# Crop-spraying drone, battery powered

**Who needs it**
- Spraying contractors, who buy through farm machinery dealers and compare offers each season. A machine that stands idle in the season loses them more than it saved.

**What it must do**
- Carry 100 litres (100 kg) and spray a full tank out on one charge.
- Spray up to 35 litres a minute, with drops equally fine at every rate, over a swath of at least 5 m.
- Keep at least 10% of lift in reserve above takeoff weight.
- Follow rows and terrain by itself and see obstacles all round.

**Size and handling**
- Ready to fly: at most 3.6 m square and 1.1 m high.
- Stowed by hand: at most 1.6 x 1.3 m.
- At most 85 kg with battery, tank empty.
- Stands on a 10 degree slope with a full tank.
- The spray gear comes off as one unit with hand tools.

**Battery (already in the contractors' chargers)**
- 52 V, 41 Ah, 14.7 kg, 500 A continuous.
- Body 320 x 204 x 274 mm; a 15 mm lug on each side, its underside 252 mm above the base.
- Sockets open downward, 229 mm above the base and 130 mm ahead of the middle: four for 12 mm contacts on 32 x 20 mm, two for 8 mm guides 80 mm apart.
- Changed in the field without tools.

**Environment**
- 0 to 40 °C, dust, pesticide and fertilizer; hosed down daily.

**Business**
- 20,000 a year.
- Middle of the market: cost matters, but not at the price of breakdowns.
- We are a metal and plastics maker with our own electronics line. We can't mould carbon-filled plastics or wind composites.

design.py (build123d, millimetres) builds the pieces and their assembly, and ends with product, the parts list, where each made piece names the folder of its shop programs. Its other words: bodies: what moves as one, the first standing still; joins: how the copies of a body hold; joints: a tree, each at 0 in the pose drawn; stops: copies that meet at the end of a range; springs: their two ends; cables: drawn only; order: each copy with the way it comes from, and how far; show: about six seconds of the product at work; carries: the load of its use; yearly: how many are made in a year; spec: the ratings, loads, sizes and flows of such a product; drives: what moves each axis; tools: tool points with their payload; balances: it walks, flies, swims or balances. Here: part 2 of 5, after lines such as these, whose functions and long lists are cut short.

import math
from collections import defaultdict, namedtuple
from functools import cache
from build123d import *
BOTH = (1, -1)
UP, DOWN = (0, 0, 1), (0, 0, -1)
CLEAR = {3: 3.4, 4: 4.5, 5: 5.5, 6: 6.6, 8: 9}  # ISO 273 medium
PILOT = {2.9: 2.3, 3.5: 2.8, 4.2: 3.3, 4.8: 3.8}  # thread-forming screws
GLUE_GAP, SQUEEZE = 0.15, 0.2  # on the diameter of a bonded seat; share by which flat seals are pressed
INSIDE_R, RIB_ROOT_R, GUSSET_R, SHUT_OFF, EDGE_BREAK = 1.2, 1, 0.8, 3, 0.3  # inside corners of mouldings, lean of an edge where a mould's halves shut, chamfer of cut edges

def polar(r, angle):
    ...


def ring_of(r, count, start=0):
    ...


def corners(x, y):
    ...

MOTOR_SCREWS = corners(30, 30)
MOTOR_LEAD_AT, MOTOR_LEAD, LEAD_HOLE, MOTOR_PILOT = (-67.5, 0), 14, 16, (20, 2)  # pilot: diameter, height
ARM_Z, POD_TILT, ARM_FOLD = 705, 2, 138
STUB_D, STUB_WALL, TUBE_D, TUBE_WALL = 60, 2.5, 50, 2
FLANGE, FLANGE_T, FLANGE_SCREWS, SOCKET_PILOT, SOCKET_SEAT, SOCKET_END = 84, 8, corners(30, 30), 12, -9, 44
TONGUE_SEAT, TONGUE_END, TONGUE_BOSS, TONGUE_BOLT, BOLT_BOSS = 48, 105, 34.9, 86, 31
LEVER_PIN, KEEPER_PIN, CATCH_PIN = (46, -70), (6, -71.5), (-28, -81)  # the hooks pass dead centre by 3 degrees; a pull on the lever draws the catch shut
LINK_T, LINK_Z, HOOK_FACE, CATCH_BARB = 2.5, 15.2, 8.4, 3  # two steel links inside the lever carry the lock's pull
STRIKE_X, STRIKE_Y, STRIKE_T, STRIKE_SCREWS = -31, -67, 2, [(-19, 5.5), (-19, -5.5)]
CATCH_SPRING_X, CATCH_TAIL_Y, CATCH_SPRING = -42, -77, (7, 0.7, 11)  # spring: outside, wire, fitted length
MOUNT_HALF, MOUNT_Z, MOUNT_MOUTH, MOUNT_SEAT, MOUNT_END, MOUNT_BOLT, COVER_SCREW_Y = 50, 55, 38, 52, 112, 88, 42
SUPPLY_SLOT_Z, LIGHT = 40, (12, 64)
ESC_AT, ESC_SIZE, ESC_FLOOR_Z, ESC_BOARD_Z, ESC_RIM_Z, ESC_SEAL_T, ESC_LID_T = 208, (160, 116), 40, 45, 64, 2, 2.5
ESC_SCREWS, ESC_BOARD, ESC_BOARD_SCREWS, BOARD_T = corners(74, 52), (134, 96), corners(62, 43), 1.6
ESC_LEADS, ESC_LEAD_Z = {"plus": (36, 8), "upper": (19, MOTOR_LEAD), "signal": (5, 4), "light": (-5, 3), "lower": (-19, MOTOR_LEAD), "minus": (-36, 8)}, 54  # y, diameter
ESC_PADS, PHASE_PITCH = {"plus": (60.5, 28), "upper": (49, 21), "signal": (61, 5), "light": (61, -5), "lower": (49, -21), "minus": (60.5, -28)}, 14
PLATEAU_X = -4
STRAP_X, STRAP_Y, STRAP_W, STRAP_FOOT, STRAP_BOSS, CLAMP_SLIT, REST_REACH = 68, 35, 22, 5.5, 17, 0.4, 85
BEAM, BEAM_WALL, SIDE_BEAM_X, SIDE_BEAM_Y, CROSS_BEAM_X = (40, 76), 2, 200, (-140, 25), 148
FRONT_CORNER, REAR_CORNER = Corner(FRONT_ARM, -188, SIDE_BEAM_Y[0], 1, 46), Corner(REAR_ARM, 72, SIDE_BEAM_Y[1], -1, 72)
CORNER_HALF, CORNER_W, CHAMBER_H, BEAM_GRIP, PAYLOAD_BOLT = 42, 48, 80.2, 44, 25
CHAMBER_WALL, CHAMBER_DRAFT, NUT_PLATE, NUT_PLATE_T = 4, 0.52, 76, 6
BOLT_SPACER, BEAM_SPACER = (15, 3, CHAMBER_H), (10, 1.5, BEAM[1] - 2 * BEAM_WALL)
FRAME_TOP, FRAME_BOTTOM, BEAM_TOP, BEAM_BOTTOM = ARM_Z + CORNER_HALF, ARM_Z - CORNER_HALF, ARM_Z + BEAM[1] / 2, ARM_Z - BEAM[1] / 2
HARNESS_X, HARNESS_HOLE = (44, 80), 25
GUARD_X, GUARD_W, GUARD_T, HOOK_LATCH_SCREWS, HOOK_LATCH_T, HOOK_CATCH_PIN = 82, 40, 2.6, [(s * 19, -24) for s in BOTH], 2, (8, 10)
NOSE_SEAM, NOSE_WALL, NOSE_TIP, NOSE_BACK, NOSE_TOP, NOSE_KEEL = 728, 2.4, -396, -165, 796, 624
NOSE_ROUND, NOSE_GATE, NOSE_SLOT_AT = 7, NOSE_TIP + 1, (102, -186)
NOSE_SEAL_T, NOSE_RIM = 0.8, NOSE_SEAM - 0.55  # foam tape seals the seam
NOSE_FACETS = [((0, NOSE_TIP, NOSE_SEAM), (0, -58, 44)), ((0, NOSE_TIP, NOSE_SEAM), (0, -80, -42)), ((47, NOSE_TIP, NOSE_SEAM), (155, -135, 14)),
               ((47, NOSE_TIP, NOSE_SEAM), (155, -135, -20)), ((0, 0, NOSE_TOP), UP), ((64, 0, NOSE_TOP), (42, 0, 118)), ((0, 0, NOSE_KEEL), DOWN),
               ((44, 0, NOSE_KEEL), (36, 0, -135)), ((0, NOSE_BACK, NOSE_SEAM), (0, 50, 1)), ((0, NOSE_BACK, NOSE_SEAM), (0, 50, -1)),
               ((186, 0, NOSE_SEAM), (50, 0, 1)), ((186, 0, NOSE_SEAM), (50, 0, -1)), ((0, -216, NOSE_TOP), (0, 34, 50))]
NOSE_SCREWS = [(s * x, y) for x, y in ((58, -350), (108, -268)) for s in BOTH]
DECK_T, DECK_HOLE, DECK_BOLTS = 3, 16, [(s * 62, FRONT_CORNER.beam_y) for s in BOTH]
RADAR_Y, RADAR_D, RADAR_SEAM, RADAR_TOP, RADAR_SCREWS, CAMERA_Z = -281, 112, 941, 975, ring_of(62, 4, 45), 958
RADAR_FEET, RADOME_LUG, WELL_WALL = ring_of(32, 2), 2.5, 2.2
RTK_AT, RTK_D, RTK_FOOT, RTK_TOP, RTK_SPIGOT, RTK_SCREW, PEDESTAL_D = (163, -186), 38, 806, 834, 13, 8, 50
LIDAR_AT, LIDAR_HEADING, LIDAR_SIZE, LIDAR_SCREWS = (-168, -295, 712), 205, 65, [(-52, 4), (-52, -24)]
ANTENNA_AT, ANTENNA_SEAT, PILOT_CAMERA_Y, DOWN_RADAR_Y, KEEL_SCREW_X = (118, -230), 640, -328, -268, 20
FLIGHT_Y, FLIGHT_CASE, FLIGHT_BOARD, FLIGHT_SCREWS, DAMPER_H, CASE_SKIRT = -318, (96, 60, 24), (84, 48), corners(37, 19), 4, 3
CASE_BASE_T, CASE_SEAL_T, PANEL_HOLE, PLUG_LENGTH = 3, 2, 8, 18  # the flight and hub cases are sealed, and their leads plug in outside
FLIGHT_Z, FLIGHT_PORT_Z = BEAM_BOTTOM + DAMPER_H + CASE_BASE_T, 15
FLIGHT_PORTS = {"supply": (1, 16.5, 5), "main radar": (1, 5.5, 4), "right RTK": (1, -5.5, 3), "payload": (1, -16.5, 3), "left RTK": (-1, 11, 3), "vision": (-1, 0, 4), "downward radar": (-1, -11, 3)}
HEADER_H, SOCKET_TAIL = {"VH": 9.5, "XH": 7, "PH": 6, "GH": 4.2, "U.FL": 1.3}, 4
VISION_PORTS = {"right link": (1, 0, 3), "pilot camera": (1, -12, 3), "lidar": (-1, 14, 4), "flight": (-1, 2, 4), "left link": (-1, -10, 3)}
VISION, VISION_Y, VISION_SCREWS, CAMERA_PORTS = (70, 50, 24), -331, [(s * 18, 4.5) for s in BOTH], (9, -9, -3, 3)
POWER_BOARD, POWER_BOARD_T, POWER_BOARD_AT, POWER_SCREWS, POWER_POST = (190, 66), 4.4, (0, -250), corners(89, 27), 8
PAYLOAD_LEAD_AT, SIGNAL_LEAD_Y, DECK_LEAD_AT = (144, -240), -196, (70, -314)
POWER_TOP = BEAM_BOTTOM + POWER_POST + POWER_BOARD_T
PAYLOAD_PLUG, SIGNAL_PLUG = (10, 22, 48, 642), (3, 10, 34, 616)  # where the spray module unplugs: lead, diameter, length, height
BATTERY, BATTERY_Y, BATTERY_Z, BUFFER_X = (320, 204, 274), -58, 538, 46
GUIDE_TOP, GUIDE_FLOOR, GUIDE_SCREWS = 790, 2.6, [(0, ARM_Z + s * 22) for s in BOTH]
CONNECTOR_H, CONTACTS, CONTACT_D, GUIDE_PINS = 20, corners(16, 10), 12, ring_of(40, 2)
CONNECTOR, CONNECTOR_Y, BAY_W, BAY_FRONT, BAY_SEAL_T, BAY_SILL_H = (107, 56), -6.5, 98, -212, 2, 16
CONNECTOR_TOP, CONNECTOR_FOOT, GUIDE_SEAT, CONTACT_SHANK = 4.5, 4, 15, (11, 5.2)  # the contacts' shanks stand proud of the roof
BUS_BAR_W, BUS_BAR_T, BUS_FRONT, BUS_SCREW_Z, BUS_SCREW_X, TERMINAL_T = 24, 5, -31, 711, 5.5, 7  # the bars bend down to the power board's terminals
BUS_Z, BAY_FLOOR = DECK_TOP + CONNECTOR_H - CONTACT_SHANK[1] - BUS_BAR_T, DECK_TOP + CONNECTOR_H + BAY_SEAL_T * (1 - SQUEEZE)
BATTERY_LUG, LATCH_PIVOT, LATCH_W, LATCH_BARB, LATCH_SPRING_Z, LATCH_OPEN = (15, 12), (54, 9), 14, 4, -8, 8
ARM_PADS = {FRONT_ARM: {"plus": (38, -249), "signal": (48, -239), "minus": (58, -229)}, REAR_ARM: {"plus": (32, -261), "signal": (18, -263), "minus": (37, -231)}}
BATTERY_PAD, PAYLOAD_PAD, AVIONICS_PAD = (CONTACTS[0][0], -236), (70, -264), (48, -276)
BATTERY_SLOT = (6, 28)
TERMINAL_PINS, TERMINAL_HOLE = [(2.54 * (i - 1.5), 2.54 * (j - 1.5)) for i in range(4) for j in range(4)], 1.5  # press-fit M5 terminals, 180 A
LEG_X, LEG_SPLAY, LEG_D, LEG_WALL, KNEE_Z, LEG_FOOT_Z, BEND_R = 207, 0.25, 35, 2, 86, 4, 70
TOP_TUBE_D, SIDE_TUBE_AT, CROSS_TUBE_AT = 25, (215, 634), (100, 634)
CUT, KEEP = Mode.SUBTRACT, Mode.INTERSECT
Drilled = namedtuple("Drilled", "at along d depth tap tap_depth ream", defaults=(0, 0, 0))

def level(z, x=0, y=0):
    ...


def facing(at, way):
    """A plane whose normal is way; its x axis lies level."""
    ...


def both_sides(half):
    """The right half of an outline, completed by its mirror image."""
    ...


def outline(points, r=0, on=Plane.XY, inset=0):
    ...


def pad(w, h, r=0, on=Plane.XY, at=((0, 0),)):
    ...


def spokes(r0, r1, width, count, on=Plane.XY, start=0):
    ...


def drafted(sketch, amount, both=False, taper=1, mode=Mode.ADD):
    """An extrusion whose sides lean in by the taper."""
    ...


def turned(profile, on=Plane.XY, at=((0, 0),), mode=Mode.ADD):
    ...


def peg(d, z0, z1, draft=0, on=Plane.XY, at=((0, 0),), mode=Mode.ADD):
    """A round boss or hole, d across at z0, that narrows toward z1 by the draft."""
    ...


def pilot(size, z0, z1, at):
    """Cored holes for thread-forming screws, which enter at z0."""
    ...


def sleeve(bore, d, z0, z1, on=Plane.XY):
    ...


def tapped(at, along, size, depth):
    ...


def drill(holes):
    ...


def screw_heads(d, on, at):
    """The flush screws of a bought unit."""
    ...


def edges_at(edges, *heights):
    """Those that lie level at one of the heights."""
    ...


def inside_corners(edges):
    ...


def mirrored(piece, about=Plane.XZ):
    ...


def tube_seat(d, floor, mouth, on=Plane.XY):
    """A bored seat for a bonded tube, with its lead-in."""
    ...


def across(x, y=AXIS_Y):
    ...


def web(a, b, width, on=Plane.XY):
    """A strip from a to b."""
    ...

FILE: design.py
def make_lock_catch():
    edge, under, tail, half, (x, y) = STRIKE_X, STRIKE_Y + 0.45, CATCH_TAIL_Y, LINK_Z - 0.3, CATCH_PIN
    hook = [(x - 1, y + 2), (edge + 1, y + 5), (edge, y + 9), (edge, under), (edge + CATCH_BARB, under), (edge + CATCH_BARB, under + 0.5), (edge - 0.6, under + 4.1), (edge - 4, under + 4.1), (edge - 4, y + 5), (x - 4, y)]
    with BuildPart() as part:
        turned([(0, -half), (4.8, -half), (5, 0), (4.8, half), (0, half)], at=[CATCH_PIN])
        drafted(outline(hook), half - 1.4, both=True, taper=0.7)
        drafted(outline([(edge - 1, tail), (edge - 1, tail + 3.5), (-60, tail + 3.5), (-67, tail - 0.7), (-76, tail - 2), (-76, tail - 5), (-66, tail - 3.9), (-59, tail)], 0.8), half - 0.4, both=True, taper=0.7)
        peg(5.2, -1, 2.5, 5, facing((CATCH_SPRING_X, tail, 0), (0, -1, 0)))
        turned([(0, -18), (2.26, -18), (2.1, 0), (2.26, 18), (0, 18)], at=[CATCH_PIN], mode=CUT)
    return part.part


def make_catch_spring():
    d, wire, length = CATCH_SPRING
    with BuildPart() as part:
        sleeve(d - 2 * wire, d, 0, length)
    return part.part


def make_lock_strike():
    with BuildPart() as part:
        extrude(pad(18, 23, 2, at=[(STRIKE_X + 9, 0)]), STRIKE_T)
        peg(CLEAR[3], 0, STRIKE_T, at=STRIKE_SCREWS, mode=CUT)
    return part.part


MOUNT_SOCKET = facing((0, 0, 0), (-1, 0, 0))
MOTOR_FACES = [Plane(Rot(Y=-POD_TILT) * Rot(X=turn) * Pos(Z=MOUNT_Z)) for turn in (0, 180)]
MOUNT_HOLES = [*(tapped(face.from_local_coords((x, y, 0)), -face.z_dir, 6, 13) for x, y in MOTOR_SCREWS for face in MOTOR_FACES),
               *(Drilled(face.origin, -face.z_dir, MOTOR_PILOT[0], 7) for face in MOTOR_FACES),
               *(tapped((MOUNT_MOUTH, s * COVER_SCREW_Y, 0), (-1, 0, 0), 4, 10) for s in BOTH),
               Drilled((-MOUNT_BOLT, 0, BOLT_BOSS), DOWN, 6.2, 2 * BOLT_BOSS + 3)]


def mount_room():
    y = MOTOR_SCREWS[0][1]
    quarter = [(38.4, 3.4), (47.3, 3.8), (47.3, 52), (y + 4.5, 52), (y + 4.2, 47.5), (y - 4.2, 47.5), (y - 4.5, 52)]
    with BuildPart() as part:
        drafted(outline(both_sides([*((a, -b) for a, b in reversed(quarter)), *quarter]), on=facing((MOUNT_MOUTH, 0, 0), (-1, 0, 0))), MOUNT_MOUTH + 46.5, taper=0.7)
        extrude(outline([(40, -60), (40, 60), (-20, 60), (-50, 30), (-50, -30), (-20, -60)]), 60, both=True, mode=KEEP)
    return part.part


def motor_mount_casting():
    with BuildPart() as part:
        drafted(pad(2 * MOUNT_HALF + 20, 2 * MOUNT_HALF, 20, at=[(10, 0)]), MOUNT_Z + 3, both=True, taper=0.7)
        for face in MOTOR_FACES:
            extrude(pad(200, 200, on=face), 20, mode=CUT)
        extrude(pad(120, 120, on=across(MOUNT_MOUTH, 0)), 60, mode=CUT)
        peg(TUBE_D + 9, 44, MOUNT_END, 1.6, MOUNT_SOCKET)
        drafted(pad(13.5, 2 * BOLT_BOSS + 0.8, 1.5, MOUNT_SOCKET.offset(44)), MOUNT_BOLT - 35, taper=0.6)
        add(mount_room(), mode=CUT)
        peg(TUBE_D - 0.6, MOUNT_END, MOUNT_SEAT + 0.4, 1.2, MOUNT_SOCKET, mode=CUT)
        peg(44, MOUNT_SEAT + 1, 42, 3, MOUNT_SOCKET, mode=CUT)
        drafted(pad(36, 13, 6, MOUNT_SOCKET.offset(53), [(0, s * SUPPLY_SLOT_Z) for s in BOTH]), -10, taper=3, mode=CUT)
    return part.part


def make_motor_mount():
    with BuildPart() as part:
        add(motor_mount_casting())
        tube_seat(TUBE_D, MOUNT_SEAT, MOUNT_END, MOUNT_SOCKET)
        drill(MOUNT_HOLES)
    return part.part


def mount_cover_room():
    with BuildPart() as part:
        loft([pad(w, h, 1.5, level(z)) for w, h, z in ((94.6, 102.6, 0), (89, 102.2, 5.6), (76.5, 101.8, 10.1), (55.6, 101.6, 12))], ruled=True)
        extrude(outline(both_sides([(51.3, -2), (50.7, 12)]), INSIDE_R, Plane.YZ), 50, both=True, mode=KEEP)
        drafted(pad(18, 12.4, 5, at=ring_of(COVER_SCREW_Y + 2.8, 2)), 13, taper=-2, mode=CUT)
    return part.part


def make_mount_cover():
    with BuildPart() as part:
        loft([pad(w, h, 3, level(z)) for w, h, z in ((99, 106.6, 0), (92, 106.2, 7), (78, 105.8, 12), (56, 105.6, 14))], ruled=True)
        add(mount_cover_room(), mode=CUT)
        drafted(pad(17, 9.2, 4.4, level(15), ring_of(COVER_SCREW_Y + 3.9, 2)), -13, taper=2, mode=CUT)
        peg(CLEAR[4], 0, 2, at=ring_of(COVER_SCREW_Y, 2), mode=CUT)
        extrude(pad(*LIGHT, 5, level(11)), 4, mode=CUT)
    return part.part


def make_front_light():
    with BuildPart() as part:
        extrude(pad(LIGHT[0] + 8, LIGHT[1] + 8, 4, level(5)), 7)
        drafted(pad(LIGHT[0] - 0.2, LIGHT[1] - 0.2, 5, level(12)), 6, taper=8)
    return part.part


def make_rear_light():
    return make_front_light()


# ---------------------------------------------------------------- speed controllers
CRADLE_WINDOWS = [[(s * 33, 15), (s * 42, 15), (s * 42, 34), (s * 14, 34)] for s in BOTH]


def cradle_body(inset=0):
    w, h = ESC_SIZE
    with BuildPart() as part:
        loft([pad(w - 2 * inset, 84 - 1.4 * inset, 4, level(CLAMP_SLIT + inset)), pad(w + 3 - 2 * inset, h + 4 - 2.2 * inset, 4, level(ESC_FLOOR_Z))])
    return part.part


def make_controller_cradle():
    w = ESC_SIZE[0]
    with BuildPart() as part:
        add(cradle_body())
        add(cradle_body(2.2), mode=CUT)
        peg(TUBE_D + 4.4, -w, w, on=Plane.YZ)
        add(cradle_body(), mode=KEEP)
        fillet(inside_corners(part.edges()), INSIDE_R)
        peg(8.8, 1, STRAP_BOSS, 0.7, at=corners(STRAP_X, STRAP_Y))
        peg(8.2, 8, ESC_FLOOR_Z, 0.5, at=ESC_SCREWS)
        add(cradle_body(), mode=KEEP)
        peg(TUBE_D, -w, w, on=Plane.YZ, mode=CUT)
        pilot(4.2, 0, STRAP_BOSS, corners(STRAP_X, STRAP_Y))
        pilot(3.5, ESC_FLOOR_Z, 14, ESC_SCREWS)
        for s in BOTH:
            extrude(pad(20, 18, 3, Plane.XZ.offset(s * 42), [(x, 22) for x in range(-42, 43, 28)]), s * 30, mode=CUT)  # downwash reaches the fins
            for window in CRADLE_WINDOWS:
                extrude(outline(window, 2, Plane.YZ.offset(s * 77)), s * 8, mode=CUT)
    return part.part


def strap(d, wall, width, span, hole):
    """Half a clamp on a tube along x; it lies below the tube's axis, and two screws span it."""
    with BuildPart() as part:
        peg(d + 2 * wall, -width, width, on=Plane.YZ)
        extrude(pad(2 * width, 2 * span + 14, on=level(-CLAMP_SLIT)), CLAMP_SLIT - STRAP_FOOT)
        drafted(pad(width, 2 * span + 12, 3, level(-CLAMP_SLIT)), -d, taper=1, mode=KEEP)
        peg(d, -width, width, on=Plane.YZ, mode=CUT)
        peg(hole, -STRAP_FOOT, 0, 1, at=[(0, s * span) for s in BOTH], mode=CUT)
    return part.part


def make_cradle_strap():
    return strap(TUBE_D, 3.5, STRAP_W, STRAP_Y, 4.7)


REST_HOLES = [Drilled((s * STRAP_Y, STRAP_FOOT, 0), (0, -1, 0), 4.5, STRAP_FOOT + 2) for s in BOTH]


def arm_rest_moulding():
    """A strap with the horns in which the other folded arm lies; z along the tube."""
    r = TUBE_D / 2
    arc = lambda radius, centre, a, b: Edge.make_three_point_arc(*(Vector(polar(radius, t)) + Vector(0, centre) for t in (a, (a + b) / 2, b)))
    with BuildPart() as part:
        for inner, centre, a, b in ((r, 0, 3, 177), (r + 1.5, REST_REACH + 0.5, 200, 340)):
            one, two = arc(inner, centre, a, b), arc(inner + 4, centre, a, b)
            drafted(Face(Wire([two, Edge.make_line(two @ 1, one @ 1), one, Edge.make_line(one @ 0, two @ 0)])), STRAP_W / 2, both=True, taper=0.8)
        for s in BOTH:
            drafted(pad(15, STRAP_FOOT - CLAMP_SLIT, 1, at=[(s * (STRAP_Y - 1.5), (STRAP_FOOT + CLAMP_SLIT) / 2)]), STRAP_W / 2 - 0.5, both=True, taper=0.6)
            drafted(web((s * 9, 25), (s * 8, REST_REACH - 27), 3.4), STRAP_W / 2 - 1, both=True, taper=0.8)
        fillet(inside_corners(part.edges().filter_by(lambda e: abs((e @ 1 - e @ 0).Z) > STRAP_W / 4 and e.center().Y > STRAP_FOOT / 2)), RIB_ROOT_R)
        for s in BOTH:
            drafted(web((s * 26.3, REST_REACH - 10.5), (s * 35, REST_REACH + 10), 3.6), STRAP_W / 2 - 2, both=True, taper=0.8)
    return part.part


def make_arm_rest():
    with BuildPart() as part:
        add(arm_rest_moulding())
        drill(REST_HOLES)
    return part.part


def esc_room(on):
    x, y = ESC_SIZE[0] / 2 - 2.8, ESC_SIZE[1] / 2 - 2.8
    quarter = [(x, y - 7), (x - 7, y - 7), (x - 7, y)]
    return outline(both_sides([*((a, -b) for a, b in reversed(quarter)), *quarter]), 2.5, on)


ESC_HOLES = [*(Drilled((ESC_SIZE[0] / 2, y, ESC_LEAD_Z), (-1, 0, 0), d + 3, 7) for y, d in ESC_LEADS.values()),
             *(tapped((x, y, ESC_BOARD_Z), DOWN, 3, 6) for x, y in ESC_BOARD_SCREWS)]


def controller_case_casting():
    with BuildPart() as part:
        drafted(pad(*ESC_SIZE, 6, level(ESC_FLOOR_Z)), ESC_RIM_Z - ESC_FLOOR_Z, taper=1)
        drafted(esc_room(level(ESC_RIM_Z)), ESC_FLOOR_Z + 1.8 - ESC_RIM_Z, taper=1.5, mode=CUT)
        drafted(pad(96, 76, 4, level(ESC_FLOOR_Z + 1, PLATEAU_X)), ESC_BOARD_Z - ESC_FLOOR_Z - 1.5, taper=10)  # plateau under the transistors
        drafted(pad(92, 72, 3, level(ESC_FLOOR_Z, PLATEAU_X)), ESC_BOARD_Z - ESC_FLOOR_Z - 2.3, taper=10, mode=CUT)
        drafted(pad(2, 68, on=level(ESC_BOARD_Z - 2, PLATEAU_X), at=[(x, 0) for x in range(-42, 43, 7)]), -13, taper=1.5)
        peg(7, ESC_FLOOR_Z + 1, ESC_BOARD_Z, 3, at=ESC_BOARD_SCREWS)
        peg(7, ESC_FLOOR_Z + 1, ESC_FLOOR_Z - 5, 3, at=ESC_BOARD_SCREWS)
        peg(5, ESC_FLOOR_Z, ESC_RIM_Z, 1.3, at=ESC_SCREWS, mode=CUT)
    return part.part


def make_controller_case():
    with BuildPart() as part:
        add(controller_case_casting())
        drill(ESC_HOLES)
    return part.part


def make_thermal_pad():
    with BuildPart() as part:
        extrude(pad(92, 72, 3), 0.5)
    return part.part


def make_controller_seal():
    with BuildPart() as part:
        extrude(pad(ESC_SIZE[0] + 0.6, ESC_SIZE[1] + 0.6, 6), ESC_SEAL_T)
        x, y = ESC_SIZE[0] / 2 - 2.8, ESC_SIZE[1] / 2 - 2.8
        extrude(outline(both_sides([(x - 14, -y), (x, 14 - y), (x, y - 14), (x - 14, y)])), ESC_SEAL_T, mode=CUT)
        peg(4, 0, ESC_SEAL_T, at=ESC_SCREWS, mode=CUT)
    return part.part


def make_controller_lid():
    with BuildPart() as part:
        drafted(pad(*ESC_SIZE, 6), ESC_LID_T, taper=1)
        for inset, mode in ((0, Mode.ADD), (2, CUT)):
            crown = both_sides([(60, -52), (74, -38), (74, 38), (60, 52)])
            drafted(outline(crown, on=level(2 - inset), inset=inset), 7, taper=30, mode=mode)
            drafted(pad(104 - 2 * inset, 52 - 2 * inset, 6, level(9 - inset)), 3, taper=30, mode=mode)
        fillet(inside_corners(part.edges()), INSIDE_R)
        peg(4, 0, ESC_LID_T, at=ESC_SCREWS, mode=CUT)
    return part.part


def make_controller_gland():
    """Seals all six leads, and stretches over their lugs and plugs; x along the case's end wall."""
    with BuildPart() as part:
        extrude(pad(88, 19.4, 6), 2)
        for y, d in ESC_LEADS.values():
            peg(d + 3.6, 0, -4, 1, at=[(y, 0)])
            peg(d, 2, -4, 1, at=[(y, 0)], mode=CUT)
    return part.part


def bare_board(size, screws, thickness=BOARD_T, terminals=()):
    with BuildPart() as part:
        extrude(pad(*size), thickness)
        peg(3.2, 0, thickness, at=screws, mode=CUT)
        for at in terminals:
            peg(TERMINAL_HOLE, 0, thickness, at=shifted(TERMINAL_PINS, at), mode=CUT)
    return part.part


def make_controller_board():
    phases = [p for motor in ("upper", "lower") for p in shifted([(0, k * PHASE_PITCH) for k in (-1, 0, 1)], ESC_PADS[motor])]
    return bare_board(ESC_BOARD, ESC_BOARD_SCREWS, terminals=[ESC_PADS["plus"], ESC_PADS["minus"], *phases])


# ---------------------------------------------------------------- centre frame
BEAM_BOLT = BEAM_GRIP / 2


def beam_holes(length, more=()):
    return [*(Drilled((0, BEAM[1] / 2, s * (length / 2 - BEAM_BOLT)), (0, -1, 0), 6.2, BEAM[1] / 2) for s in BOTH),
            *(Drilled((0, -BEAM[1] / 2, s * (length / 2 - BEAM_BOLT)), (0, 1, 0), 6.2, BEAM[1] / 2) for s in BOTH), *more]


SIDE_BEAM_LENGTH, CROSS_BEAM_LENGTH = SIDE_BEAM_Y[1] - SIDE_BEAM_Y[0], 2 * CROSS_BEAM_X
SIDE_BEAM_HOLES = beam_holes(SIDE_BEAM_LENGTH, [*(Drilled((BEAM[0] / 2, z - ARM_Z, y), (-1, 0, 0), PILOT[4.8], 6) for y, z in GUIDE_SCREWS),
                                                *(Drilled((-BEAM[0] / 2, z, y), (1, 0, 0), PILOT[4.8], 6) for y, z in HOOK_LATCH_SCREWS)])
REAR_BEAM_HOLES = beam_holes(CROSS_BEAM_LENGTH)
FRONT_BEAM_HOLES = beam_holes(CROSS_BEAM_LENGTH, [*(Drilled((0, s * BEAM[1] / 2, x), (0, -s, 0), 6.2, 6) for x, _ in DECK_BOLTS for s in BOTH),
                                                  *(Drilled((-BEAM[0] / 2, 0, s * x), (1, 0, 0), HARNESS_HOLE, 11) for x in HARNESS_X for s in BOTH)])


def beam(length, holes):
    with BuildPart() as part:
        extrude(pad(*BEAM, 4), length / 2, both=True)
        extrude(pad(BEAM[0] - 2 * BEAM_WALL, BEAM[1] - 2 * BEAM_WALL, 4 - BEAM_WALL), length / 2, both=True, mode=CUT)
        drill(holes)
    return part.part


def make_side_beam():
    return beam(SIDE_BEAM_LENGTH, SIDE_BEAM_HOLES)


def make_front_beam():
    return beam(CROSS_BEAM_LENGTH, FRONT_BEAM_HOLES)


def make_rear_beam():
    return beam(CROSS_BEAM_LENGTH, REAR_BEAM_HOLES)


def make_beam_guard():
    """Over the rear beam's front edge, which the battery passes; from the middle of the beam's top."""
    with BuildPart() as part:
        drafted(pad(GUARD_W, 26, 3, at=[(0, 13 - GUARD_T - BEAM[0] / 2)]), 3.5, taper=3)
        chamfer(part.edges().group_by(Axis.Z)[-1], 1.5)
        drafted(pad(GUARD_W - 6, GUARD_T, at=[(0, -(BEAM[0] + GUARD_T) / 2)]), -62, taper=0.55)
    return part.part


def make_payload_latch():
    """z out from the side beam, y upright. Its hook holds the spray module's side tube while the bolts are out. Drawn shut"""
    y, z, r = SIDE_TUBE_AT[1] - ARM_Z, SIDE_TUBE_AT[0] - SIDE_BEAM_X - BEAM[0] / 2, TOP_TUBE_D / 2
    with BuildPart() as part:
        sleeve(2 * r, 2 * r + 5, -11, 11, facing((0, y, z), (1, 0, 0)))
        extrude(pad(30, 40, on=level(z), at=[(0, y - 20)]), 30, mode=KEEP)
        extrude(pad(22, 44, on=level(z + r), at=[(0, y + 22)]), 2.5)
        extrude(pad(48, 50, 4, at=[(0, -11)]), HOOK_LATCH_T)
        extrude(pad(3, 44, at=pair((12.5, -10))), 15)
        extrude(outline([(-46, 9), (-46, 13), (-30, 17), (4, 17), (4, 9)], on=Plane.YZ), 11, both=True)
        peg(6, -15.5, 15.5, on=Plane.YZ, at=[(0, 10), (-12, 10)])
        peg(3, -15, 15, on=Plane.YZ, at=[HOOK_CATCH_PIN])
        peg(5.2, 0, HOOK_LATCH_T, at=HOOK_LATCH_SCREWS, mode=CUT)
    return part.part


def make_payload_catch():
    with BuildPart() as part:
        extrude(outline([(4, HOOK_LATCH_T), (4, 19), (10, 21), (16, 12), (29, 9), (33, 13), (35, 11), (31, 5), (14, 5), (12, HOOK_LATCH_T)], on=Plane.YZ), 11, both=True)
        peg(3.04, -11, 11, on=Plane.YZ, at=[HOOK_CATCH_PIN], mode=CUT)
    return part.part


def arm_plan(arm, z=0):
    return Plane((*arm.root, z), x_dir=(*polar(1, arm.heading), 0))


def arm_flange(arm):
    return facing((*arm.root, 0), (*polar(1, arm.heading), 0))


def corner_mouths(c):
    """Where the side beam and the cross beam leave a corner."""
    return facing((SIDE_BEAM_X, c.side_end + c.inward * BEAM_GRIP, 0), (0, c.inward, 0)), facing((CROSS_BEAM_X - BEAM_GRIP, c.beam_y, 0), (-1, 0, 0))


def corner_bolts(c):
    return [(SIDE_BEAM_X, c.side_end + c.inward * BEAM_BOLT), (CROSS_BEAM_X - BEAM_BOLT, c.beam_y), tuple(arm_plan(c.arm).from_local_coords((-PAYLOAD_BOLT, 0, 0)))[:2]]


def corner_plan(c, stock=0):
    half, (dx, dy) = CORNER_W / 2, polar(1, c.arm.heading)
    outer, inner = (arm_plan(c.arm).from_local_coords((stock, s * c.inward * (FLANGE / 2 + 0.5), 0)) for s in BOTH)
    x_out, x_in, y_out, y_in = SIDE_BEAM_X + half, SIDE_BEAM_X - half, c.beam_y - c.inward * half, c.beam_y + c.inward * half
    y_end, x_end = c.side_end + c.inward * (BEAM_GRIP + 1), CROSS_BEAM_X - BEAM_GRIP - 1
    return [(inner.X, inner.Y), (outer.X, outer.Y), (x_out, outer.Y + (x_out - outer.X) * dy / dx), (x_out, y_end), (x_in, y_end), (x_in, y_in + c.inward * 3),
            (x_in - 3, y_in), (x_end, y_in), (x_end, y_out), (inner.X + (y_out - inner.Y) * dx / dy, y_out)]


def beam_pocket(mouth, depth):
    with BuildPart() as part:
        drafted(pad(BEAM[0] + 1.4, BEAM[1] + 1.4, 4.5, mouth), -BEAM_GRIP, taper=0.8)
        drafted(pad(BEAM[0] - 2, BEAM[1] - 2, 3, mouth.offset(-BEAM_GRIP)), BEAM_GRIP - depth, taper=1)
    return part.part


def corner_pockets(c):
    side, cross = corner_mouths(c)
    return beam_pocket(side, abs(side.origin.Y - c.beam_y) + 8), beam_pocket(cross, SIDE_BEAM_X - cross.origin.X - 14)


def corner_chamber(c):
    """Open below, where the leg head closes it; the arm's nut plate lies behind its front wall."""
    half = [(39.4, CHAMBER_WALL), (39.4, c.depth - 12), (27, c.depth)]
    with BuildPart() as part:
        drafted(outline([(-x, y) for y, x in both_sides(half)], 1.4, arm_plan(c.arm, -CORNER_HALF)), CHAMBER_H, taper=CHAMBER_DRAFT)
    return part.part


@cache
def corner_casting(c):
    with BuildPart() as part:
        drafted(outline(corner_plan(c, 1), 2), CORNER_HALF, both=True, taper=0.8)
        for mouth in corner_mouths(c):
            extrude(pad(60, 100, on=mouth), 3, mode=CUT)
        add([*corner_pockets(c), corner_chamber(c)], mode=CUT)
    return part.part


def corner_holes(c):
    flange, (*beams, payload) = arm_flange(c.arm), corner_bolts(c)
    return [*(Drilled(flange.from_local_coords((x, y, 0)), -flange.z_dir, CLEAR[6], 8) for x, y in FLANGE_SCREWS),
            *(Drilled((*at, s * CORNER_HALF), (0, 0, -s), 6.2, 8) for at in beams for s in BOTH), Drilled((*payload, CORNER_HALF), DOWN, 8.5, 10),
            *([tapped((*RTK_AT, CORNER_HALF), DOWN, 4, 8)] if c is FRONT_CORNER else [])]


@cache
def corner(c):
    with BuildPart() as part:
        add(corner_casting(c))
        extrude(pad(100, 100, on=arm_flange(c.arm)), 3, mode=CUT)
        peg(STUB_D + 6.2, 0, -SOCKET_PILOT - 6, on=arm_flange(c.arm), mode=CUT)
        drill(corner_holes(c))
    return part.part


NUT_PLATE_HOLES = [tapped((*at, NUT_PLATE_T), DOWN, 6, NUT_PLATE_T + 2) for at in FLANGE_SCREWS]


def nut_plate_blank():
    with BuildPart() as part:
        extrude(pad(NUT_PLATE, NUT_PLATE, 6), NUT_PLATE_T)
        peg(STUB_D + 6.2, 0, NUT_PLATE_T, mode=CUT)
    return part.part


def make_nut_plate():
    with BuildPart() as part:
        add(nut_plate_blank())
        drill(NUT_PLATE_HOLES)
    return part.part


def make_bolt_spacer():
    return plain_tube(*BOLT_SPACER)


def make_beam_spacer():
    return plain_tube(*BEAM_SPACER)


def make_front_right_corner():
    return corner(FRONT_CORNER)


def make_front_left_corner():
    return mirrored(corner(FRONT_CORNER), Plane.YZ)


def make_rear_right_corner():
    return corner(REAR_CORNER)


def make_rear_left_corner():
    return mirrored(corner(REAR_CORNER), Plane.YZ)


# ---------------------------------------------------------------- nose and avionics
LIDAR_PLAN = Plane((*LIDAR_AT[:2], 0), x_dir=(*polar(1, LIDAR_HEADING), 0))
LIDAR_FEET = [tuple(LIDAR_PLAN.from_local_coords((x, y, 0)))[:2] for x, y in LIDAR_SCREWS]


def pair(at):
    return [(s * at[0], at[1]) for s in BOTH]


def shifted(points, by):
    return [(x + by[0], y + by[1]) for x, y in points]


def nose_facets():
    with BuildPart() as part:
        extrude(pad(500, 400, on=level(550, 0, -280)), 300)
        for (x, y, z), (a, b, c) in NOSE_FACETS:
            for s in BOTH if a else (1,):
                split(bisect_by=Plane((s * x, y, z), z_dir=(s * a, b, c)).offset(-NOSE_ROUND), keep=Keep.BOTTOM)
    return part.part.solid()


@cache
def nose_body(inset=0):
    with BuildPart() as part:
        add(nose_facets().offset_3d([], NOSE_ROUND - inset))
        if not inset:
            extrude(pad(11, 2, on=level(NOSE_SEAM, 0, NOSE_GATE + 1)), 1.7, both=True)  # gate lands
    return part.part


@cache
def nose_openings():
    """Room for the front beam, both corners and the lidar."""
    (x0, y0), *_, (x1, y1) = corner_plan(FRONT_CORNER, 12)
    with BuildPart() as part:
        plan = outline(both_sides([(x1 - 0.6, y1 - 1.6), (x0 - 1.2, y0 - 1.2), (260, y0), (260, -100)]), on=level(NOSE_SEAM))
        drafted(plan, FRAME_TOP + 0.3 - NOSE_SEAM, taper=1)
        drafted(plan, FRAME_BOTTOM - 0.5 - NOSE_SEAM, taper=1)
        drafted(pad(60, 80, 4, level(FRAME_BOTTOM), pair((194, -196))), -20, taper=SHUT_OFF)  # leg heads
        window = pad(70, LIDAR_SIZE + 2, on=LIDAR_PLAN.offset(NOSE_SEAM), at=[(-12, 0)])
        for s in BOTH:
            drafted(window, LIDAR_AT[2] + s * (LIDAR_SIZE / 2 + 0.5) - NOSE_SEAM, taper=1)
    return part.part


def rtk_pedestals():
    with BuildPart() as part:
        turned([(0, FRAME_TOP), (PEDESTAL_D / 2, FRAME_TOP), (PEDESTAL_D / 2 - 0.7, RTK_FOOT - 3), (RTK_D / 2 + 2, RTK_FOOT), (0, RTK_FOOT)], at=pair(RTK_AT))
    return part.part


def connector_bay(wall=0):
    """The well round the battery's contacts, or its outside."""
    with BuildPart() as part:
        drafted(pad(BAY_W + 2 * wall, 90 + 2 * wall, 8 + wall, level(BAY_FLOOR, 0, BAY_FRONT + 45)), 40, taper=-1)
    return part.part


def connector_clearance():
    with BuildPart() as part:
        drafted(pad(CONNECTOR[0] + 1.4, CONNECTOR[1] + 1.4, 10.7, level(BEAM_TOP, 0, FRONT_CORNER.beam_y + CONNECTOR_Y)), BAY_FLOOR - BEAM_TOP, taper=1)
    return part.part


def bay_sill():
    """Gives the nose its full wall behind the battery's connector"""
    with BuildPart() as part:
        drafted(pad(CONNECTOR[0], 2 * NOSE_WALL, 2, level(FRAME_TOP, 0, NOSE_BACK - 0.8)), BAY_SILL_H, taper=1)
    return part.part

def upper_nose_room():
    with BuildPart() as part:
        add(nose_body(NOSE_WALL))
        add(connector_bay(NOSE_WALL), mode=CUT)
    return part.part


def upper_nose_moulding():
    with BuildPart() as part:
        add([nose_body(), bay_sill()])
        peg(RADAR_D + 9, NOSE_TOP - 1, NOSE_TOP + 2, 20, at=[(0, RADAR_Y)])
        add([upper_nose_room(), nose_openings(), connector_bay(), connector_clearance()], mode=CUT)
        round_bay = part.edges().filter_by(lambda e: abs((e @ 0.5).X) < CONNECTOR[0] / 2 and (e @ 0.5).Y > BAY_FRONT - 2 * NOSE_WALL and (e @ 0.5).Z > BAY_FLOOR + NOSE_WALL)
        fillet(inside_corners(round_bay), RIB_ROOT_R)
        split(bisect_by=level(NOSE_SEAM))
        add(rtk_pedestals())
        peg(RTK_D + 5, RTK_FOOT, FRAME_TOP + NOSE_WALL, 0.6, at=pair(RTK_AT), mode=CUT)
        fillet(edges_at(part.edges(), FRAME_TOP + NOSE_WALL), INSIDE_R)
        peg(CLEAR[4], FRAME_TOP, FRAME_TOP + NOSE_WALL, at=pair(RTK_AT), mode=CUT)
        peg(RADAR_D + 3.4, NOSE_TOP + 2, NOSE_TOP - 4, 1, at=[(0, RADAR_Y)], mode=CUT)
    return part.part


def make_upper_nose_shell():
    with BuildPart() as part:
        add(upper_nose_moulding())
        drill(RTK_LEAD_HOLES + RTK_SCREW_HOLES)
    return part.part


RTK_SCREW_HOLES = [Drilled((x, y + PEDESTAL_D / 2 - 0.6, RTK_FOOT - RTK_SCREW), (0, -1, 0), CLEAR[3], 5) for x, y in pair(RTK_AT)]
RTK_LEAD_HOLES = [Drilled((s * (RTK_AT[0] - 27), RTK_AT[1] - 11, 752.8), (s * 0.64, 0.26, 0.72), 6, 17) for s in BOTH]


def nose_posts(inset=0):
    """The wells in which the lower shell's screws reach the deck."""
    with BuildPart() as part:
        peg(13.4 - 2 * inset, BEAM_BOTTOM - DECK_T - inset, 610, -1, at=NOSE_SCREWS)
    return part.part


@cache
def make_lower_nose_shell():
    keel_screws = [(s * KEEL_SCREW_X, y) for y in (PILOT_CAMERA_Y, DOWN_RADAR_Y) for s in BOTH]
    with BuildPart() as part:
        add(nose_body())
        peg(24, ANTENNA_SEAT + 9, ANTENNA_SEAT, 5, at=pair(ANTENNA_AT))
        add(lower_nose_room(), mode=CUT)
        add([nose_openings(), nose_posts(WELL_WALL)], mode=CUT)
        split(bisect_by=level(NOSE_RIM), keep=Keep.BOTTOM)
        peg(CLEAR[4], 650, BEAM_BOTTOM, at=NOSE_SCREWS, mode=CUT)
        peg(CLEAR[3], NOSE_KEEL, NOSE_KEEL + NOSE_WALL, at=keel_screws, mode=CUT)
        peg(8, NOSE_KEEL, NOSE_KEEL + NOSE_WALL, at=[(0, PILOT_CAMERA_Y), (0, DOWN_RADAR_Y), (0, SIGNAL_LEAD_Y)], mode=CUT)
        peg(8.4, ANTENNA_SEAT, ANTENNA_SEAT + NOSE_WALL, at=pair(ANTENNA_AT), mode=CUT)
        peg(15, 620, 660, 1, at=[PAYLOAD_LEAD_AT], mode=CUT)
        drafted(pad(60, 22, 9, level(620), pair(NOSE_SLOT_AT)), 40, mode=CUT)
    return part.part


def lower_nose_room():
    with BuildPart() as part:
        add(nose_body(NOSE_WALL))
        peg(19.6, ANTENNA_SEAT + 11, ANTENNA_SEAT + NOSE_WALL, 5, at=pair(ANTENNA_AT))
        add(nose_posts(), mode=CUT)
    return part.part


def make_nose_seal():
    """On the lower shell's rim, from the lidar round the tip to the right corner."""
    with BuildPart() as part:
        extrude(make_lower_nose_shell().faces().filter_by(Plane.XY).group_by(Axis.Z)[-1].sort_by(SortBy.AREA)[-1], NOSE_SEAL_T)
    return part.part


def make_upper_deck():
    with BuildPart() as part:
        extrude(outline(both_sides([(56, -340), (72, -300), (72, -170)]), 6), DECK_T)
        peg(CLEAR[6], 0, DECK_T, at=DECK_BOLTS, mode=CUT)
        peg(PILOT[4.2], 0, DECK_T, at=shifted(RADAR_SCREWS, (0, RADAR_Y)), mode=CUT)
        peg(CLEAR[4], 0, DECK_T, at=shifted(RADAR_FEET, (0, RADAR_Y)), mode=CUT)
        peg(44, 0, DECK_T, at=[(0, RADAR_Y)], mode=CUT)
        extrude(pad(2 * CONTACTS[0][0] + BUS_BAR_W + 6, BUS_BAR_T + 5, 2, at=[(0, FRONT_CORNER.beam_y + BUS_FRONT + BUS_BAR_T / 2)]), DECK_T, mode=CUT)
        peg(CLEAR[4], 0, DECK_T, at=shifted(VISION_SCREWS, (0, VISION_Y)), mode=CUT)
    return part.part


def make_lower_deck():
    with BuildPart() as part:
        extrude(outline([(66, -357), (120, -274), (120, -218), (100, -218), (100, -170), (-100, -170), (-100, -218), (-140, -218), (-150, -244), (-150, -262), (-66, -357)], 4), DECK_T)
        peg(CLEAR[6], 0, DECK_T, at=DECK_BOLTS, mode=CUT)
        peg(PILOT[4.2], 0, DECK_T, at=NOSE_SCREWS, mode=CUT)
        peg(CLEAR[3], 0, DECK_T, at=[*shifted(FLIGHT_SCREWS, (0, FLIGHT_Y)), *shifted(POWER_SCREWS, POWER_BOARD_AT), *LIDAR_FEET], mode=CUT)
        peg(DECK_HOLE, 0, DECK_T, at=pair(DECK_LEAD_AT), mode=CUT)
    return part.part


def make_power_board():
    on_board = lambda at: shifted(pair(at), (0, -POWER_BOARD_AT[1]))
    with BuildPart() as part:
        add(bare_board(POWER_BOARD, POWER_SCREWS, POWER_BOARD_T, [p for pads in ARM_PADS.values() for lead in ("plus", "minus") for p in on_board(pads[lead])]))
        with BuildSketch():
            with Locations(*on_board(BATTERY_PAD)):
                SlotOverall(*reversed(BATTERY_SLOT), rotation=90)
        extrude(amount=POWER_BOARD_T, mode=CUT)
    return part.part


def make_flight_board():
    return bare_board(FLIGHT_BOARD, FLIGHT_SCREWS)


def make_board_post():
    with BuildPart() as part:
        extrude(outline(ring_of(3.17, 6)), POWER_POST)
        peg(3, 0, POWER_POST, mode=CUT)
    return part.part


def module_case(size, screws, board_z):
    """A finned, die-cast lid over a board, open below; the board is screwed up against its corner posts."""
    w, d, h = size
    with BuildPart() as part:
        drafted(pad(w, d, 5), h, taper=1.5)
        drafted(pad(w - 4, d - 4, 3), h - 2, taper=2, mode=CUT)
        peg(8, h - 1, board_z, 2, at=screws)
        drafted(pad(2.2, d - 10, on=level(h), at=[(x, 0) for x in range(12 - w // 2, w // 2 - 11, 6)]), 5, taper=3)
    return part.part


def case_seal_outline(size, grown):
    w, d, _ = size
    with BuildSketch() as sketch:
        RectangleRounded(w + 2 + grown, d + 2 + grown, 6)
        RectangleRounded(w - 6 - grown, d - 6 - grown, 2, mode=CUT)
    return sketch.sketch


def case_seal(size):
    with BuildPart() as part:
        extrude(case_seal_outline(size, 0), CASE_SEAL_T)
    return part.part


def case_base(size, screws):
    """Shuts a module's case from below; the seal lies in its groove."""
    with BuildPart() as part:
        extrude(pad(size[0] + 6, size[1] + 6, 8), -CASE_BASE_T)
        peg(6.4, 0, CASE_SKIRT, 2, at=screws)
        extrude(case_seal_outline(size, 0.6), -CASE_SEAL_T * (1 - SQUEEZE), mode=CUT)
        peg(CLEAR[3], -CASE_BASE_T, CASE_SKIRT, at=screws, mode=CUT)
    return part.part


def make_flight_seal():
    return case_seal(FLIGHT_CASE)


def make_flight_base():
    return case_base(FLIGHT_CASE, FLIGHT_SCREWS)


def make_panel_socket():
    """Bonded into a case's wall at z = 0; its pigtail is plugged to the board before the case is shut."""
    r = PANEL_HOLE / 2 - 0.04
    with BuildPart() as part:
        turned([(0, -SOCKET_TAIL), (r - 0.4, -SOCKET_TAIL), (r, 0.4 - SOCKET_TAIL), (r, 0), (4.8, 0), (4.8, 2), (3.4, 2), (3.4, 7.6), (3, 8), (0, 8)])
        extrude(pad(1.4, 2, on=level(2), at=[(0, 3.4)]), 6, mode=CUT)  # keyway
    return part.part


def make_lead_plug(lead):
    r = lead / 2
    with BuildPart() as part:
        turned([(3.3, 2), (4.8, 2), (4.8, 11), (r + 1, PLUG_LENGTH), (0, PLUG_LENGTH), (0, 8), (3.3, 8)])
        extrude(pad(1.2, 1.6, on=level(2), at=[(0, 3.4)]), 6)
    return part.part


def vision_port(name):
    side, y, _ = VISION_PORTS[name]
    return facing((side * VISION[0] / 2, y, -VISION[2] / 2), (side, 0, 0))


def make_vision_computer():
    """Hangs under the upper deck, which spreads its heat"""
    w, d, h = VISION
    with BuildPart() as part:
        extrude(pad(w, d, 4), -h)
        extrude(pad(3, d, on=level(-h), at=[(x, 0) for x in range(-27, 28, 6)]), 5, mode=CUT)
        add([vision_port(name).location * make_panel_socket() for name in VISION_PORTS])
        peg(4, 0, 4, on=facing((0, d / 2, -h / 2), (0, 1, 0)), at=[(x, 0) for x in CAMERA_PORTS])
        peg(4, 0, -10, at=VISION_SCREWS, mode=CUT)
    return part.part


FLIGHT_LEAD_HOLES = {name: Drilled((s * FLIGHT_CASE[0] / 2, y, FLIGHT_PORT_Z), (-s, 0, 0), PANEL_HOLE, 4) for name, (s, y, _) in FLIGHT_PORTS.items()}
FLIGHT_CASE_HOLES = [*(tapped((x, y, CASE_SKIRT + BOARD_T), UP, 3, 9) for x, y in FLIGHT_SCREWS), *FLIGHT_LEAD_HOLES.values()]


def flight_case_casting():
    return module_case(FLIGHT_CASE, FLIGHT_SCREWS, CASE_SKIRT + BOARD_T)


def make_flight_case():
    with BuildPart() as part:
        add(flight_case_casting())
        drill(FLIGHT_CASE_HOLES)
    return part.part


def make_board_damper():
    with BuildPart() as part:
        sleeve(3.1, 7, 0, DAMPER_H)
    return part.part


def make_radome():
    r, foot = RADAR_D / 2, BEAM_TOP + DECK_T
    with BuildPart() as part:
        turned([(r - 0.4, foot), (r + 1.8, foot), (r - 0.3, RADAR_SEAM), (r - 2.5, RADAR_SEAM)])
        extrude(spokes(r, r + 13, 14, 4, level(foot), 45), RADOME_LUG)
        peg(4.5, foot, foot + RADOME_LUG, at=RADAR_SCREWS, mode=CUT)
    return part.part


def make_rain_collar():
    """Stretched on the radome, it sheds water and holds the nose shell down."""
    r = RADAR_D / 2 + 0.8
    with BuildPart() as part:
        turned([(r, 0), (r + 3, 0), (r + 1.6, 3), (r, 3)])
    return part.part


CAMERA_HOLES = [Drilled((*polar(RADAR_D / 2 - 1, a), CAMERA_Z), (*polar(-1, a), 0), 12, 8) for a in range(45, 360, 90)]


def radar_cap_moulding():
    r = RADAR_D / 2
    with BuildPart() as part:
        turned([(r - 4.4, RADAR_SEAM - 3), (r - 2.7, RADAR_SEAM - 3), (r - 2.6, RADAR_SEAM), (r - 0.3, RADAR_SEAM), (r - 1.2, CAMERA_Z + 8), (r - 7, RADAR_TOP), (0, RADAR_TOP),
                (0, RADAR_TOP - 2.4), (r - 8.3, RADAR_TOP - 2.4), (r - 4.8, CAMERA_Z + 8)])
        fillet(edges_at(part.edges().filter_by(GeomType.CIRCLE), RADAR_TOP - 2.4), INSIDE_R)
    return part.part


def make_radar_cap():
    with BuildPart() as part:
        add(radar_cap_moulding())
        drill(CAMERA_HOLES)
    return part.part


def make_vision_camera():
    with BuildPart() as part:
        turned([(0, -16), (5.95, -16), (5.95, 1), (4.6, 2.4), (2.4, 3.3), (0, 3.6)])
    return part.part


def make_camera_bezel():
    with BuildPart() as part:
        turned([(5.95, 0.5), (9, 0.5), (8.4, 2.4), (7.4, 2.4), (5.95, 1)])
    return part.part


def make_main_radar():
    with BuildPart() as part:
        turned([(0, 0), (42, 0), (42, 46), (49, 50), (49, 182), (0, 182)])
        peg(4, 0, 10, at=RADAR_FEET, mode=CUT)
        peg(14, 0, 182, mode=CUT)
    return part.part


def make_rtk_antenna():
    h = RTK_TOP - RTK_FOOT
    with BuildPart() as part:
        turned([(0, -RTK_SPIGOT), (RTK_D / 2 + 2.15, -RTK_SPIGOT), (RTK_D / 2 + 2.3, -0.5), (RTK_D / 2, 0.5), (RTK_D / 2 - 0.5, h - 2), (RTK_D / 2 - 2.5, h), (0, h)])
        peg(3, 14, 22, on=facing((0, 0, -RTK_SCREW), (0, 1, 0)), mode=CUT)
        screw_heads(3, level(h), ring_of(13, 2))
    return part.part


def make_link_antenna():
    with BuildPart() as part:
        turned([(0, 13), (4, 13), (4, 0), (9, 0), (9, -3), (5.5, -5), (5, -85), (3, -88), (0, -88)])
    return part.part


def make_lidar_body():
    """x along its axis, from the front of the finned housing."""
    half, foot = LIDAR_SIZE / 2, BEAM_BOTTOM - LIDAR_AT[2]
    with BuildPart() as part:
        extrude(pad(LIDAR_SIZE, LIDAR_SIZE, 4, Plane.YZ.offset(-44)), 36)
        drafted(pad(LIDAR_SIZE, LIDAR_SIZE, 4, Plane.YZ.offset(-8)), 8, taper=20)
        for s in BOTH:
            extrude(pad(4, 12, on=Plane.YZ, at=[(y, s * (half - abs(y) / 5)) for y in range(-24, 25, 8)]), -24, mode=CUT)
        peg(50, 0, 8, 3, Plane.YZ)
        extrude(spokes(24, 26, 1.2, 36, Plane.YZ.offset(3.5)), 5, mode=CUT)  # knurled bezel
        extrude(pad(18, 40, 2, level(foot), [(-50, -10)]), 20)
        peg(3, foot, foot + 8, at=LIDAR_SCREWS, mode=CUT)
    return part.part


def make_lidar_dome():
    with BuildPart() as part:
        with Locations((12, 0, 0)):
            Sphere(21.5)
        split(bisect_by=Plane.YZ.offset(8))
    return part.part


def make_pilot_camera():
    with BuildPart() as part:
        extrude(outline([(-26, 0), (-24, -18), (-12, -28), (16, -28), (16, 0)], 2, Plane.YZ), 27, both=True)
        peg(24, 0, 6, 10, facing((0, -22, -13), (0, -1, -0.3)))
        peg(15, 2, 7, on=facing((0, -22, -13), (0, -1, -0.3)), mode=CUT)
        peg(3, 0, -8, at=ring_of(KEEL_SCREW_X, 2), mode=CUT)
    return part.part


def make_pilot_lens():
    with BuildPart() as part:
        turned([(0, 2), (7.4, 2), (7.4, 6), (4, 8), (0, 8.6)], facing((0, -22, -13), (0, -1, -0.3)))
    return part.part


def make_downward_radar():
    with BuildPart() as part:
        drafted(pad(78, 80, 8), -20, taper=4)
        extrude(pad(66, 46, 5, level(-20), [(0, -4)]), 2, mode=CUT)
        peg(3, 0, -8, at=ring_of(KEEL_SCREW_X, 2), mode=CUT)
    return part.part


def make_downward_window():
    with BuildPart() as part:
        extrude(pad(65.8, 45.8, 5, level(-18), [(0, -4)]), -3)
        peg(13, -21, -23, 30, at=[(x, -4) for x in (-22, 0, 22)])
    return part.part


# ---------------------------------------------------------------- battery
def make_battery():
    w, d, h = BATTERY
    shelf, reach, lug = BEAM_TOP + DECK_T + CONNECTOR_H + 1 - BATTERY_Z, FRONT_CORNER.beam_y - BATTERY_Y, GUIDE_TOP - BATTERY_Z
    with BuildPart() as part:
        extrude(outline(both_sides([(w / 2 - 14, -d / 2), (w / 2, 14 - d / 2), (w / 2, d / 2 - 14), (w / 2 - 14, d / 2)]), 6), h)
        chamfer(part.edges().group_by(Axis.Z)[-1], 4)
        extrude(pad(BAY_W - 3, 60, 10, level(shelf), [(0, reach + 8)]), h - shelf - 4)
        extrude(pad(w + 2 * BATTERY_LUG[0], 56, 4, level(lug)), BATTERY_LUG[1])
        for s in BOTH:
            extrude(pad(64, 10, on=level(24), at=[(x, s * d / 2) for x in (-92, 0, 92)]), 170, mode=CUT)  # cooling channels
            extrude(pad(3, 5, on=level(24), at=[(x + k, s * (d / 2 - 3.5)) for x in (-92, 0, 92) for k in (-16, 0, 16)]), 170)
        extrude(outline(both_sides([(84, h - 1), (70, h + 28)]), on=Plane.XZ), 13, both=True)  # handle
        extrude(outline(both_sides([(62, h), (56, h + 17)]), on=Plane.XZ), 13, both=True, mode=CUT)
        peg(18, h, h + 1.5, 10, at=[(0, 60)])  # power button
        peg(CONTACT_D, shelf, shelf + 32, at=shifted(CONTACTS, (0, reach)), mode=CUT)  # floating sockets with spring lamellas
        peg(8.3, shelf, shelf + 38, at=shifted(GUIDE_PINS, (0, reach)), mode=CUT)
    return part.part


def make_battery_buffer():
    """Squeezed between the battery and a cross beam"""
    gap = BATTERY_Y - BATTERY[1] / 2 - FRONT_CORNER.beam_y - BEAM[0] / 2
    with BuildPart() as part:
        extrude(outline(both_sides([(30, 0), (14, gap + 0.5)]), on=Plane.YZ), 12, both=True)
    return part.part


def cable_plug(lead, d, length):
    r = d / 2
    with BuildPart() as part:
        turned([(lead / 2, 0), (r - 3, 0), (r - 1, -8), (r - 1, -0.4 * length), (r, -0.4 * length), (r, -0.6 * length), (r - 1, -0.6 * length), (r - 1, 8 - length), (r - 3, -length), (lead / 2, -length)])
    return part.part


def make_payload_plug():
    return cable_plug(*PAYLOAD_PLUG[:3])


def make_signal_plug():
    return cable_plug(*SIGNAL_PLUG[:3])


LATCH_HOLES = [Drilled((34, *LATCH_PIVOT), (-1, 0, 0), 5.9, 58)]


def battery_guide_moulding():
    """z from the side beam toward the battery, y upright from the beam's middle."""
    depth, top, slot = SIDE_BEAM_X - BEAM[0] / 2 - BATTERY[0] / 2 - 0.4, GUIDE_TOP - ARM_Z, LATCH_W + 1.2
    with BuildPart() as part:
        drafted(pad(68, top + 38, 4, at=[(0, (top - 38) / 2)]), depth, taper=0.6)
        for y, h, middle in ((-19, 33, 19.4), (16, 32, 19.4), (58, 47, slot)):
            for w, places in ((19.4, pair((21.6, y))), (middle, [(0, y)])):
                drafted(pad(w, h, 2, level(depth), places), GUIDE_FLOOR - depth, taper=0.8, mode=CUT)
        floors = edges_at(part.edges(), GUIDE_FLOOR)
        fillet(floors.filter_by(lambda e: abs(e.center().X) > slot / 2 or e.center().Y < LATCH_PIVOT[0] - 21), INSIDE_R)  # the latch's heel fills its own pocket
        drafted(pad(slot, 60, 2, level(depth), [(0, LATCH_PIVOT[0] + 21)]), -depth, taper=0.8, mode=CUT)
        peg(5.2, 0, GUIDE_FLOOR, at=[(y, z - ARM_Z) for y, z in GUIDE_SCREWS], mode=CUT)
    return part.part


def make_battery_guide():
    with BuildPart() as part:
        add(battery_guide_moulding())
        drill(LATCH_HOLES)
    return part.part


LATCH_SEAT = (LATCH_SPRING_Z - LATCH_PIVOT[1], BEAM[1] / 2 + CATCH_SPRING[2] - LATCH_PIVOT[0], 0)


def make_battery_latch():
    """From its pivot: x toward the battery, y upright. The lug pushes its ramp aside; the pivot lies under the barb's tip, so a lifting battery draws it shut."""
    side, under, heel, (x, tail, _) = -LATCH_BARB, GUIDE_TOP + BATTERY_LUG[1] + 0.3 - ARM_Z - LATCH_PIVOT[0], GUIDE_FLOOR - LATCH_PIVOT[1], LATCH_SEAT
    hook = [(heel, -16), (heel + 4, -16), (side + 2, 0), (side, 8), (side, under), (0, under), (0, under + 1), (side - 0.8, under + 9), (side - 0.8, under + 21), (side - 4.4, under + 21),
            (side - 4.4, under + 9), (side - 2.4, under + 2), (side - 4.4, under - 5), (side - 4.4, tail + 4), (x - 5, tail + 4), (x - 5, tail), (heel, tail)]
    half = LATCH_W / 2
    with BuildPart() as part:
        drafted(outline(hook), half - 0.3, both=True, taper=0.7)
        turned([(0, -half), (5.8, -half), (6, 0), (5.8, half), (0, half)])
        peg(5.2, -1, 8.3, 3, facing(LATCH_SEAT, (0, -1, 0)))  # guides the spring, and stops on the beam
        turned([(0, -half), (3.2, -half), (3.1, 0), (3.2, half), (0, half)], mode=CUT)
    return part.part


def connector_room():
    w, d = CONNECTOR
    with BuildPart() as part:
        drafted(pad(w - 5.4, d - 5.4, 7.3, at=[(0, CONNECTOR_Y)]), CONNECTOR_H - CONNECTOR_TOP, taper=1)
        peg(12, CONNECTOR_H, CONNECTOR_H - GUIDE_SEAT, 1, at=GUIDE_PINS, mode=CUT)
        fillet(edges_at(part.edges(), CONNECTOR_H - CONNECTOR_TOP), INSIDE_R)
    return part.part


def connector_moulding():
    with BuildPart() as part:
        drafted(pad(*CONNECTOR, 10, at=[(0, CONNECTOR_Y)]), CONNECTOR_H, taper=1)
        drafted(pad(2 * DECK_BOLTS[0][0] + 18, 20, 8), CONNECTOR_FOOT, taper=1)
        fillet(inside_corners(edges_at(part.edges(), CONNECTOR_FOOT)), INSIDE_R)
        add(connector_room(), mode=CUT)
        peg(CLEAR[6] + 0.1, 0, CONNECTOR_FOOT, 1, at=ring_of(DECK_BOLTS[0][0], 2), mode=CUT)
        peg(CONTACT_SHANK[0], CONNECTOR_H, 10, at=CONTACTS, mode=CUT)
        peg(5.6, CONNECTOR_H, CONNECTOR_H - GUIDE_SEAT, 1, at=GUIDE_PINS, mode=CUT)
    return part.part


GUIDE_HOLES = [Drilled((*at, CONNECTOR_H), DOWN, 6, GUIDE_SEAT + 1) for at in GUIDE_PINS]


def make_connector_block():
    with BuildPart() as part:
        add(connector_moulding())
        drill(GUIDE_HOLES)
    return part.part


CONTACT_TAP = tapped((0, 0, -CONTACT_SHANK[1]), UP, 5, 11)
CONTACT_PROFILE = [(0, -CONTACT_SHANK[1]), (CONTACT_SHANK[0] / 2 - 0.2, -CONTACT_SHANK[1]), (CONTACT_SHANK[0] / 2 + 0.04, 0.5 - CONTACT_SHANK[1]), (CONTACT_SHANK[0] / 2 + 0.04, 0),
                   (CONTACT_D / 2, 0), (CONTACT_D / 2, 26), (CONTACT_D / 2 - 1.5, 28), (0, 28)]
GUIDE_PIN_TAP = tapped((0, 0, -GUIDE_SEAT), UP, 4, 8)
GUIDE_PIN_PROFILE = [(0, -GUIDE_SEAT), (2.7, -GUIDE_SEAT), (3.03, 0.5 - GUIDE_SEAT), (3.03, 0), (4, 0), (4, 28), (1.2, 35), (0, 35)]


def make_power_contact():
    with BuildPart() as part:
        turned(CONTACT_PROFILE)
        drill([CONTACT_TAP])
    return part.part


def make_guide_pin():
    with BuildPart() as part:
        turned(GUIDE_PIN_PROFILE)
        drill([GUIDE_PIN_TAP])
    return part.part


BUS_BACK, BUS_END = 18, BUS_SCREW_Z - 9 - BUS_Z
BUS_BAR_HOLES = [tapped((s * BUS_SCREW_X, BUS_FRONT, BUS_SCREW_Z - BUS_Z), (0, 1, 0), 5, BUS_BAR_T + 2) for s in BOTH]


def make_bus_bar():
    t, front = BUS_BAR_T, BUS_FRONT
    with BuildPart() as part:
        with BuildSketch(Plane.YZ) as side:
            Polygon((BUS_BACK, 0), (BUS_BACK, t), (front, t), (front, BUS_END), (front + t, BUS_END), (front + t, 0), align=None)
            for at, radius in (((front, t), 2 * t), ((front + t, 0), t)):
                fillet(side.vertices().sort_by_distance((*at, 0))[0], radius)
        extrude(amount=BUS_BAR_W / 2, both=True)
        peg(CLEAR[5], 0, t, at=[(0, y) for _, y in CONTACTS[:2]], mode=CUT)
        drill(BUS_BAR_HOLES)
    return part.part


def make_battery_terminal():
    """From the top of the power board; its blade is soldered into the planes."""
    back, screws = FRONT_CORNER.beam_y + BUS_FRONT - BATTERY_PAD[1], BUS_SCREW_Z - POWER_TOP
    with BuildPart() as part:
        extrude(pad(*(size - 0.2 for size in BATTERY_SLOT), 2.8), -POWER_BOARD_T - 1)
        extrude(pad(18, 2 * back), 5)
        extrude(pad(18, TERMINAL_T, at=[(0, back - TERMINAL_T / 2)]), screws)
        extrude(pad(BUS_BAR_W, TERMINAL_T, on=level(screws), at=[(0, back - TERMINAL_T / 2)]), 8, both=True)
        peg(CLEAR[5], 0, -back, on=Plane.XZ, at=pair((BUS_SCREW_X, screws)), mode=CUT)
    return part.part


def make_bay_seal():
    """Between the connector and the walls of the nose's bay, which drains to the rear"""
    with BuildPart() as part:
        extrude(pad(BAY_W + 7, 90, 11.5, at=[(0, BAY_FRONT + 41.5)]), BAY_SEAL_T)
        extrude(pad(BAY_W - 1, 90, 7.5, at=[(0, BAY_FRONT + 45.5)]), BAY_SEAL_T, mode=CUT)
        split(bisect_by=Plane.XZ.offset(-FRONT_CORNER.beam_y - 11))
    return part.part


# ---------------------------------------------------------------- landing gear
def leg_point(leg, z):
    return Vector(LEG_X + LEG_SPLAY * (FRAME_BOTTOM - z), leg.y + leg.run * (FRAME_BOTTOM - z), z)


def bar_point(leg, x=0):
    return Vector(x, leg_point(leg, leg.bar_z).Y, leg.bar_z)


def leg_plane(leg):
    """At the frame's underside: z up the leg, x toward the side it leans out to."""
    up = (leg_point(leg, FRAME_BOTTOM) - leg_point(leg, 0)).normalized()
    return Plane(leg_point(leg, FRAME_BOTTOM), x_dir=Vector(UP) - up * up.Z, z_dir=up)
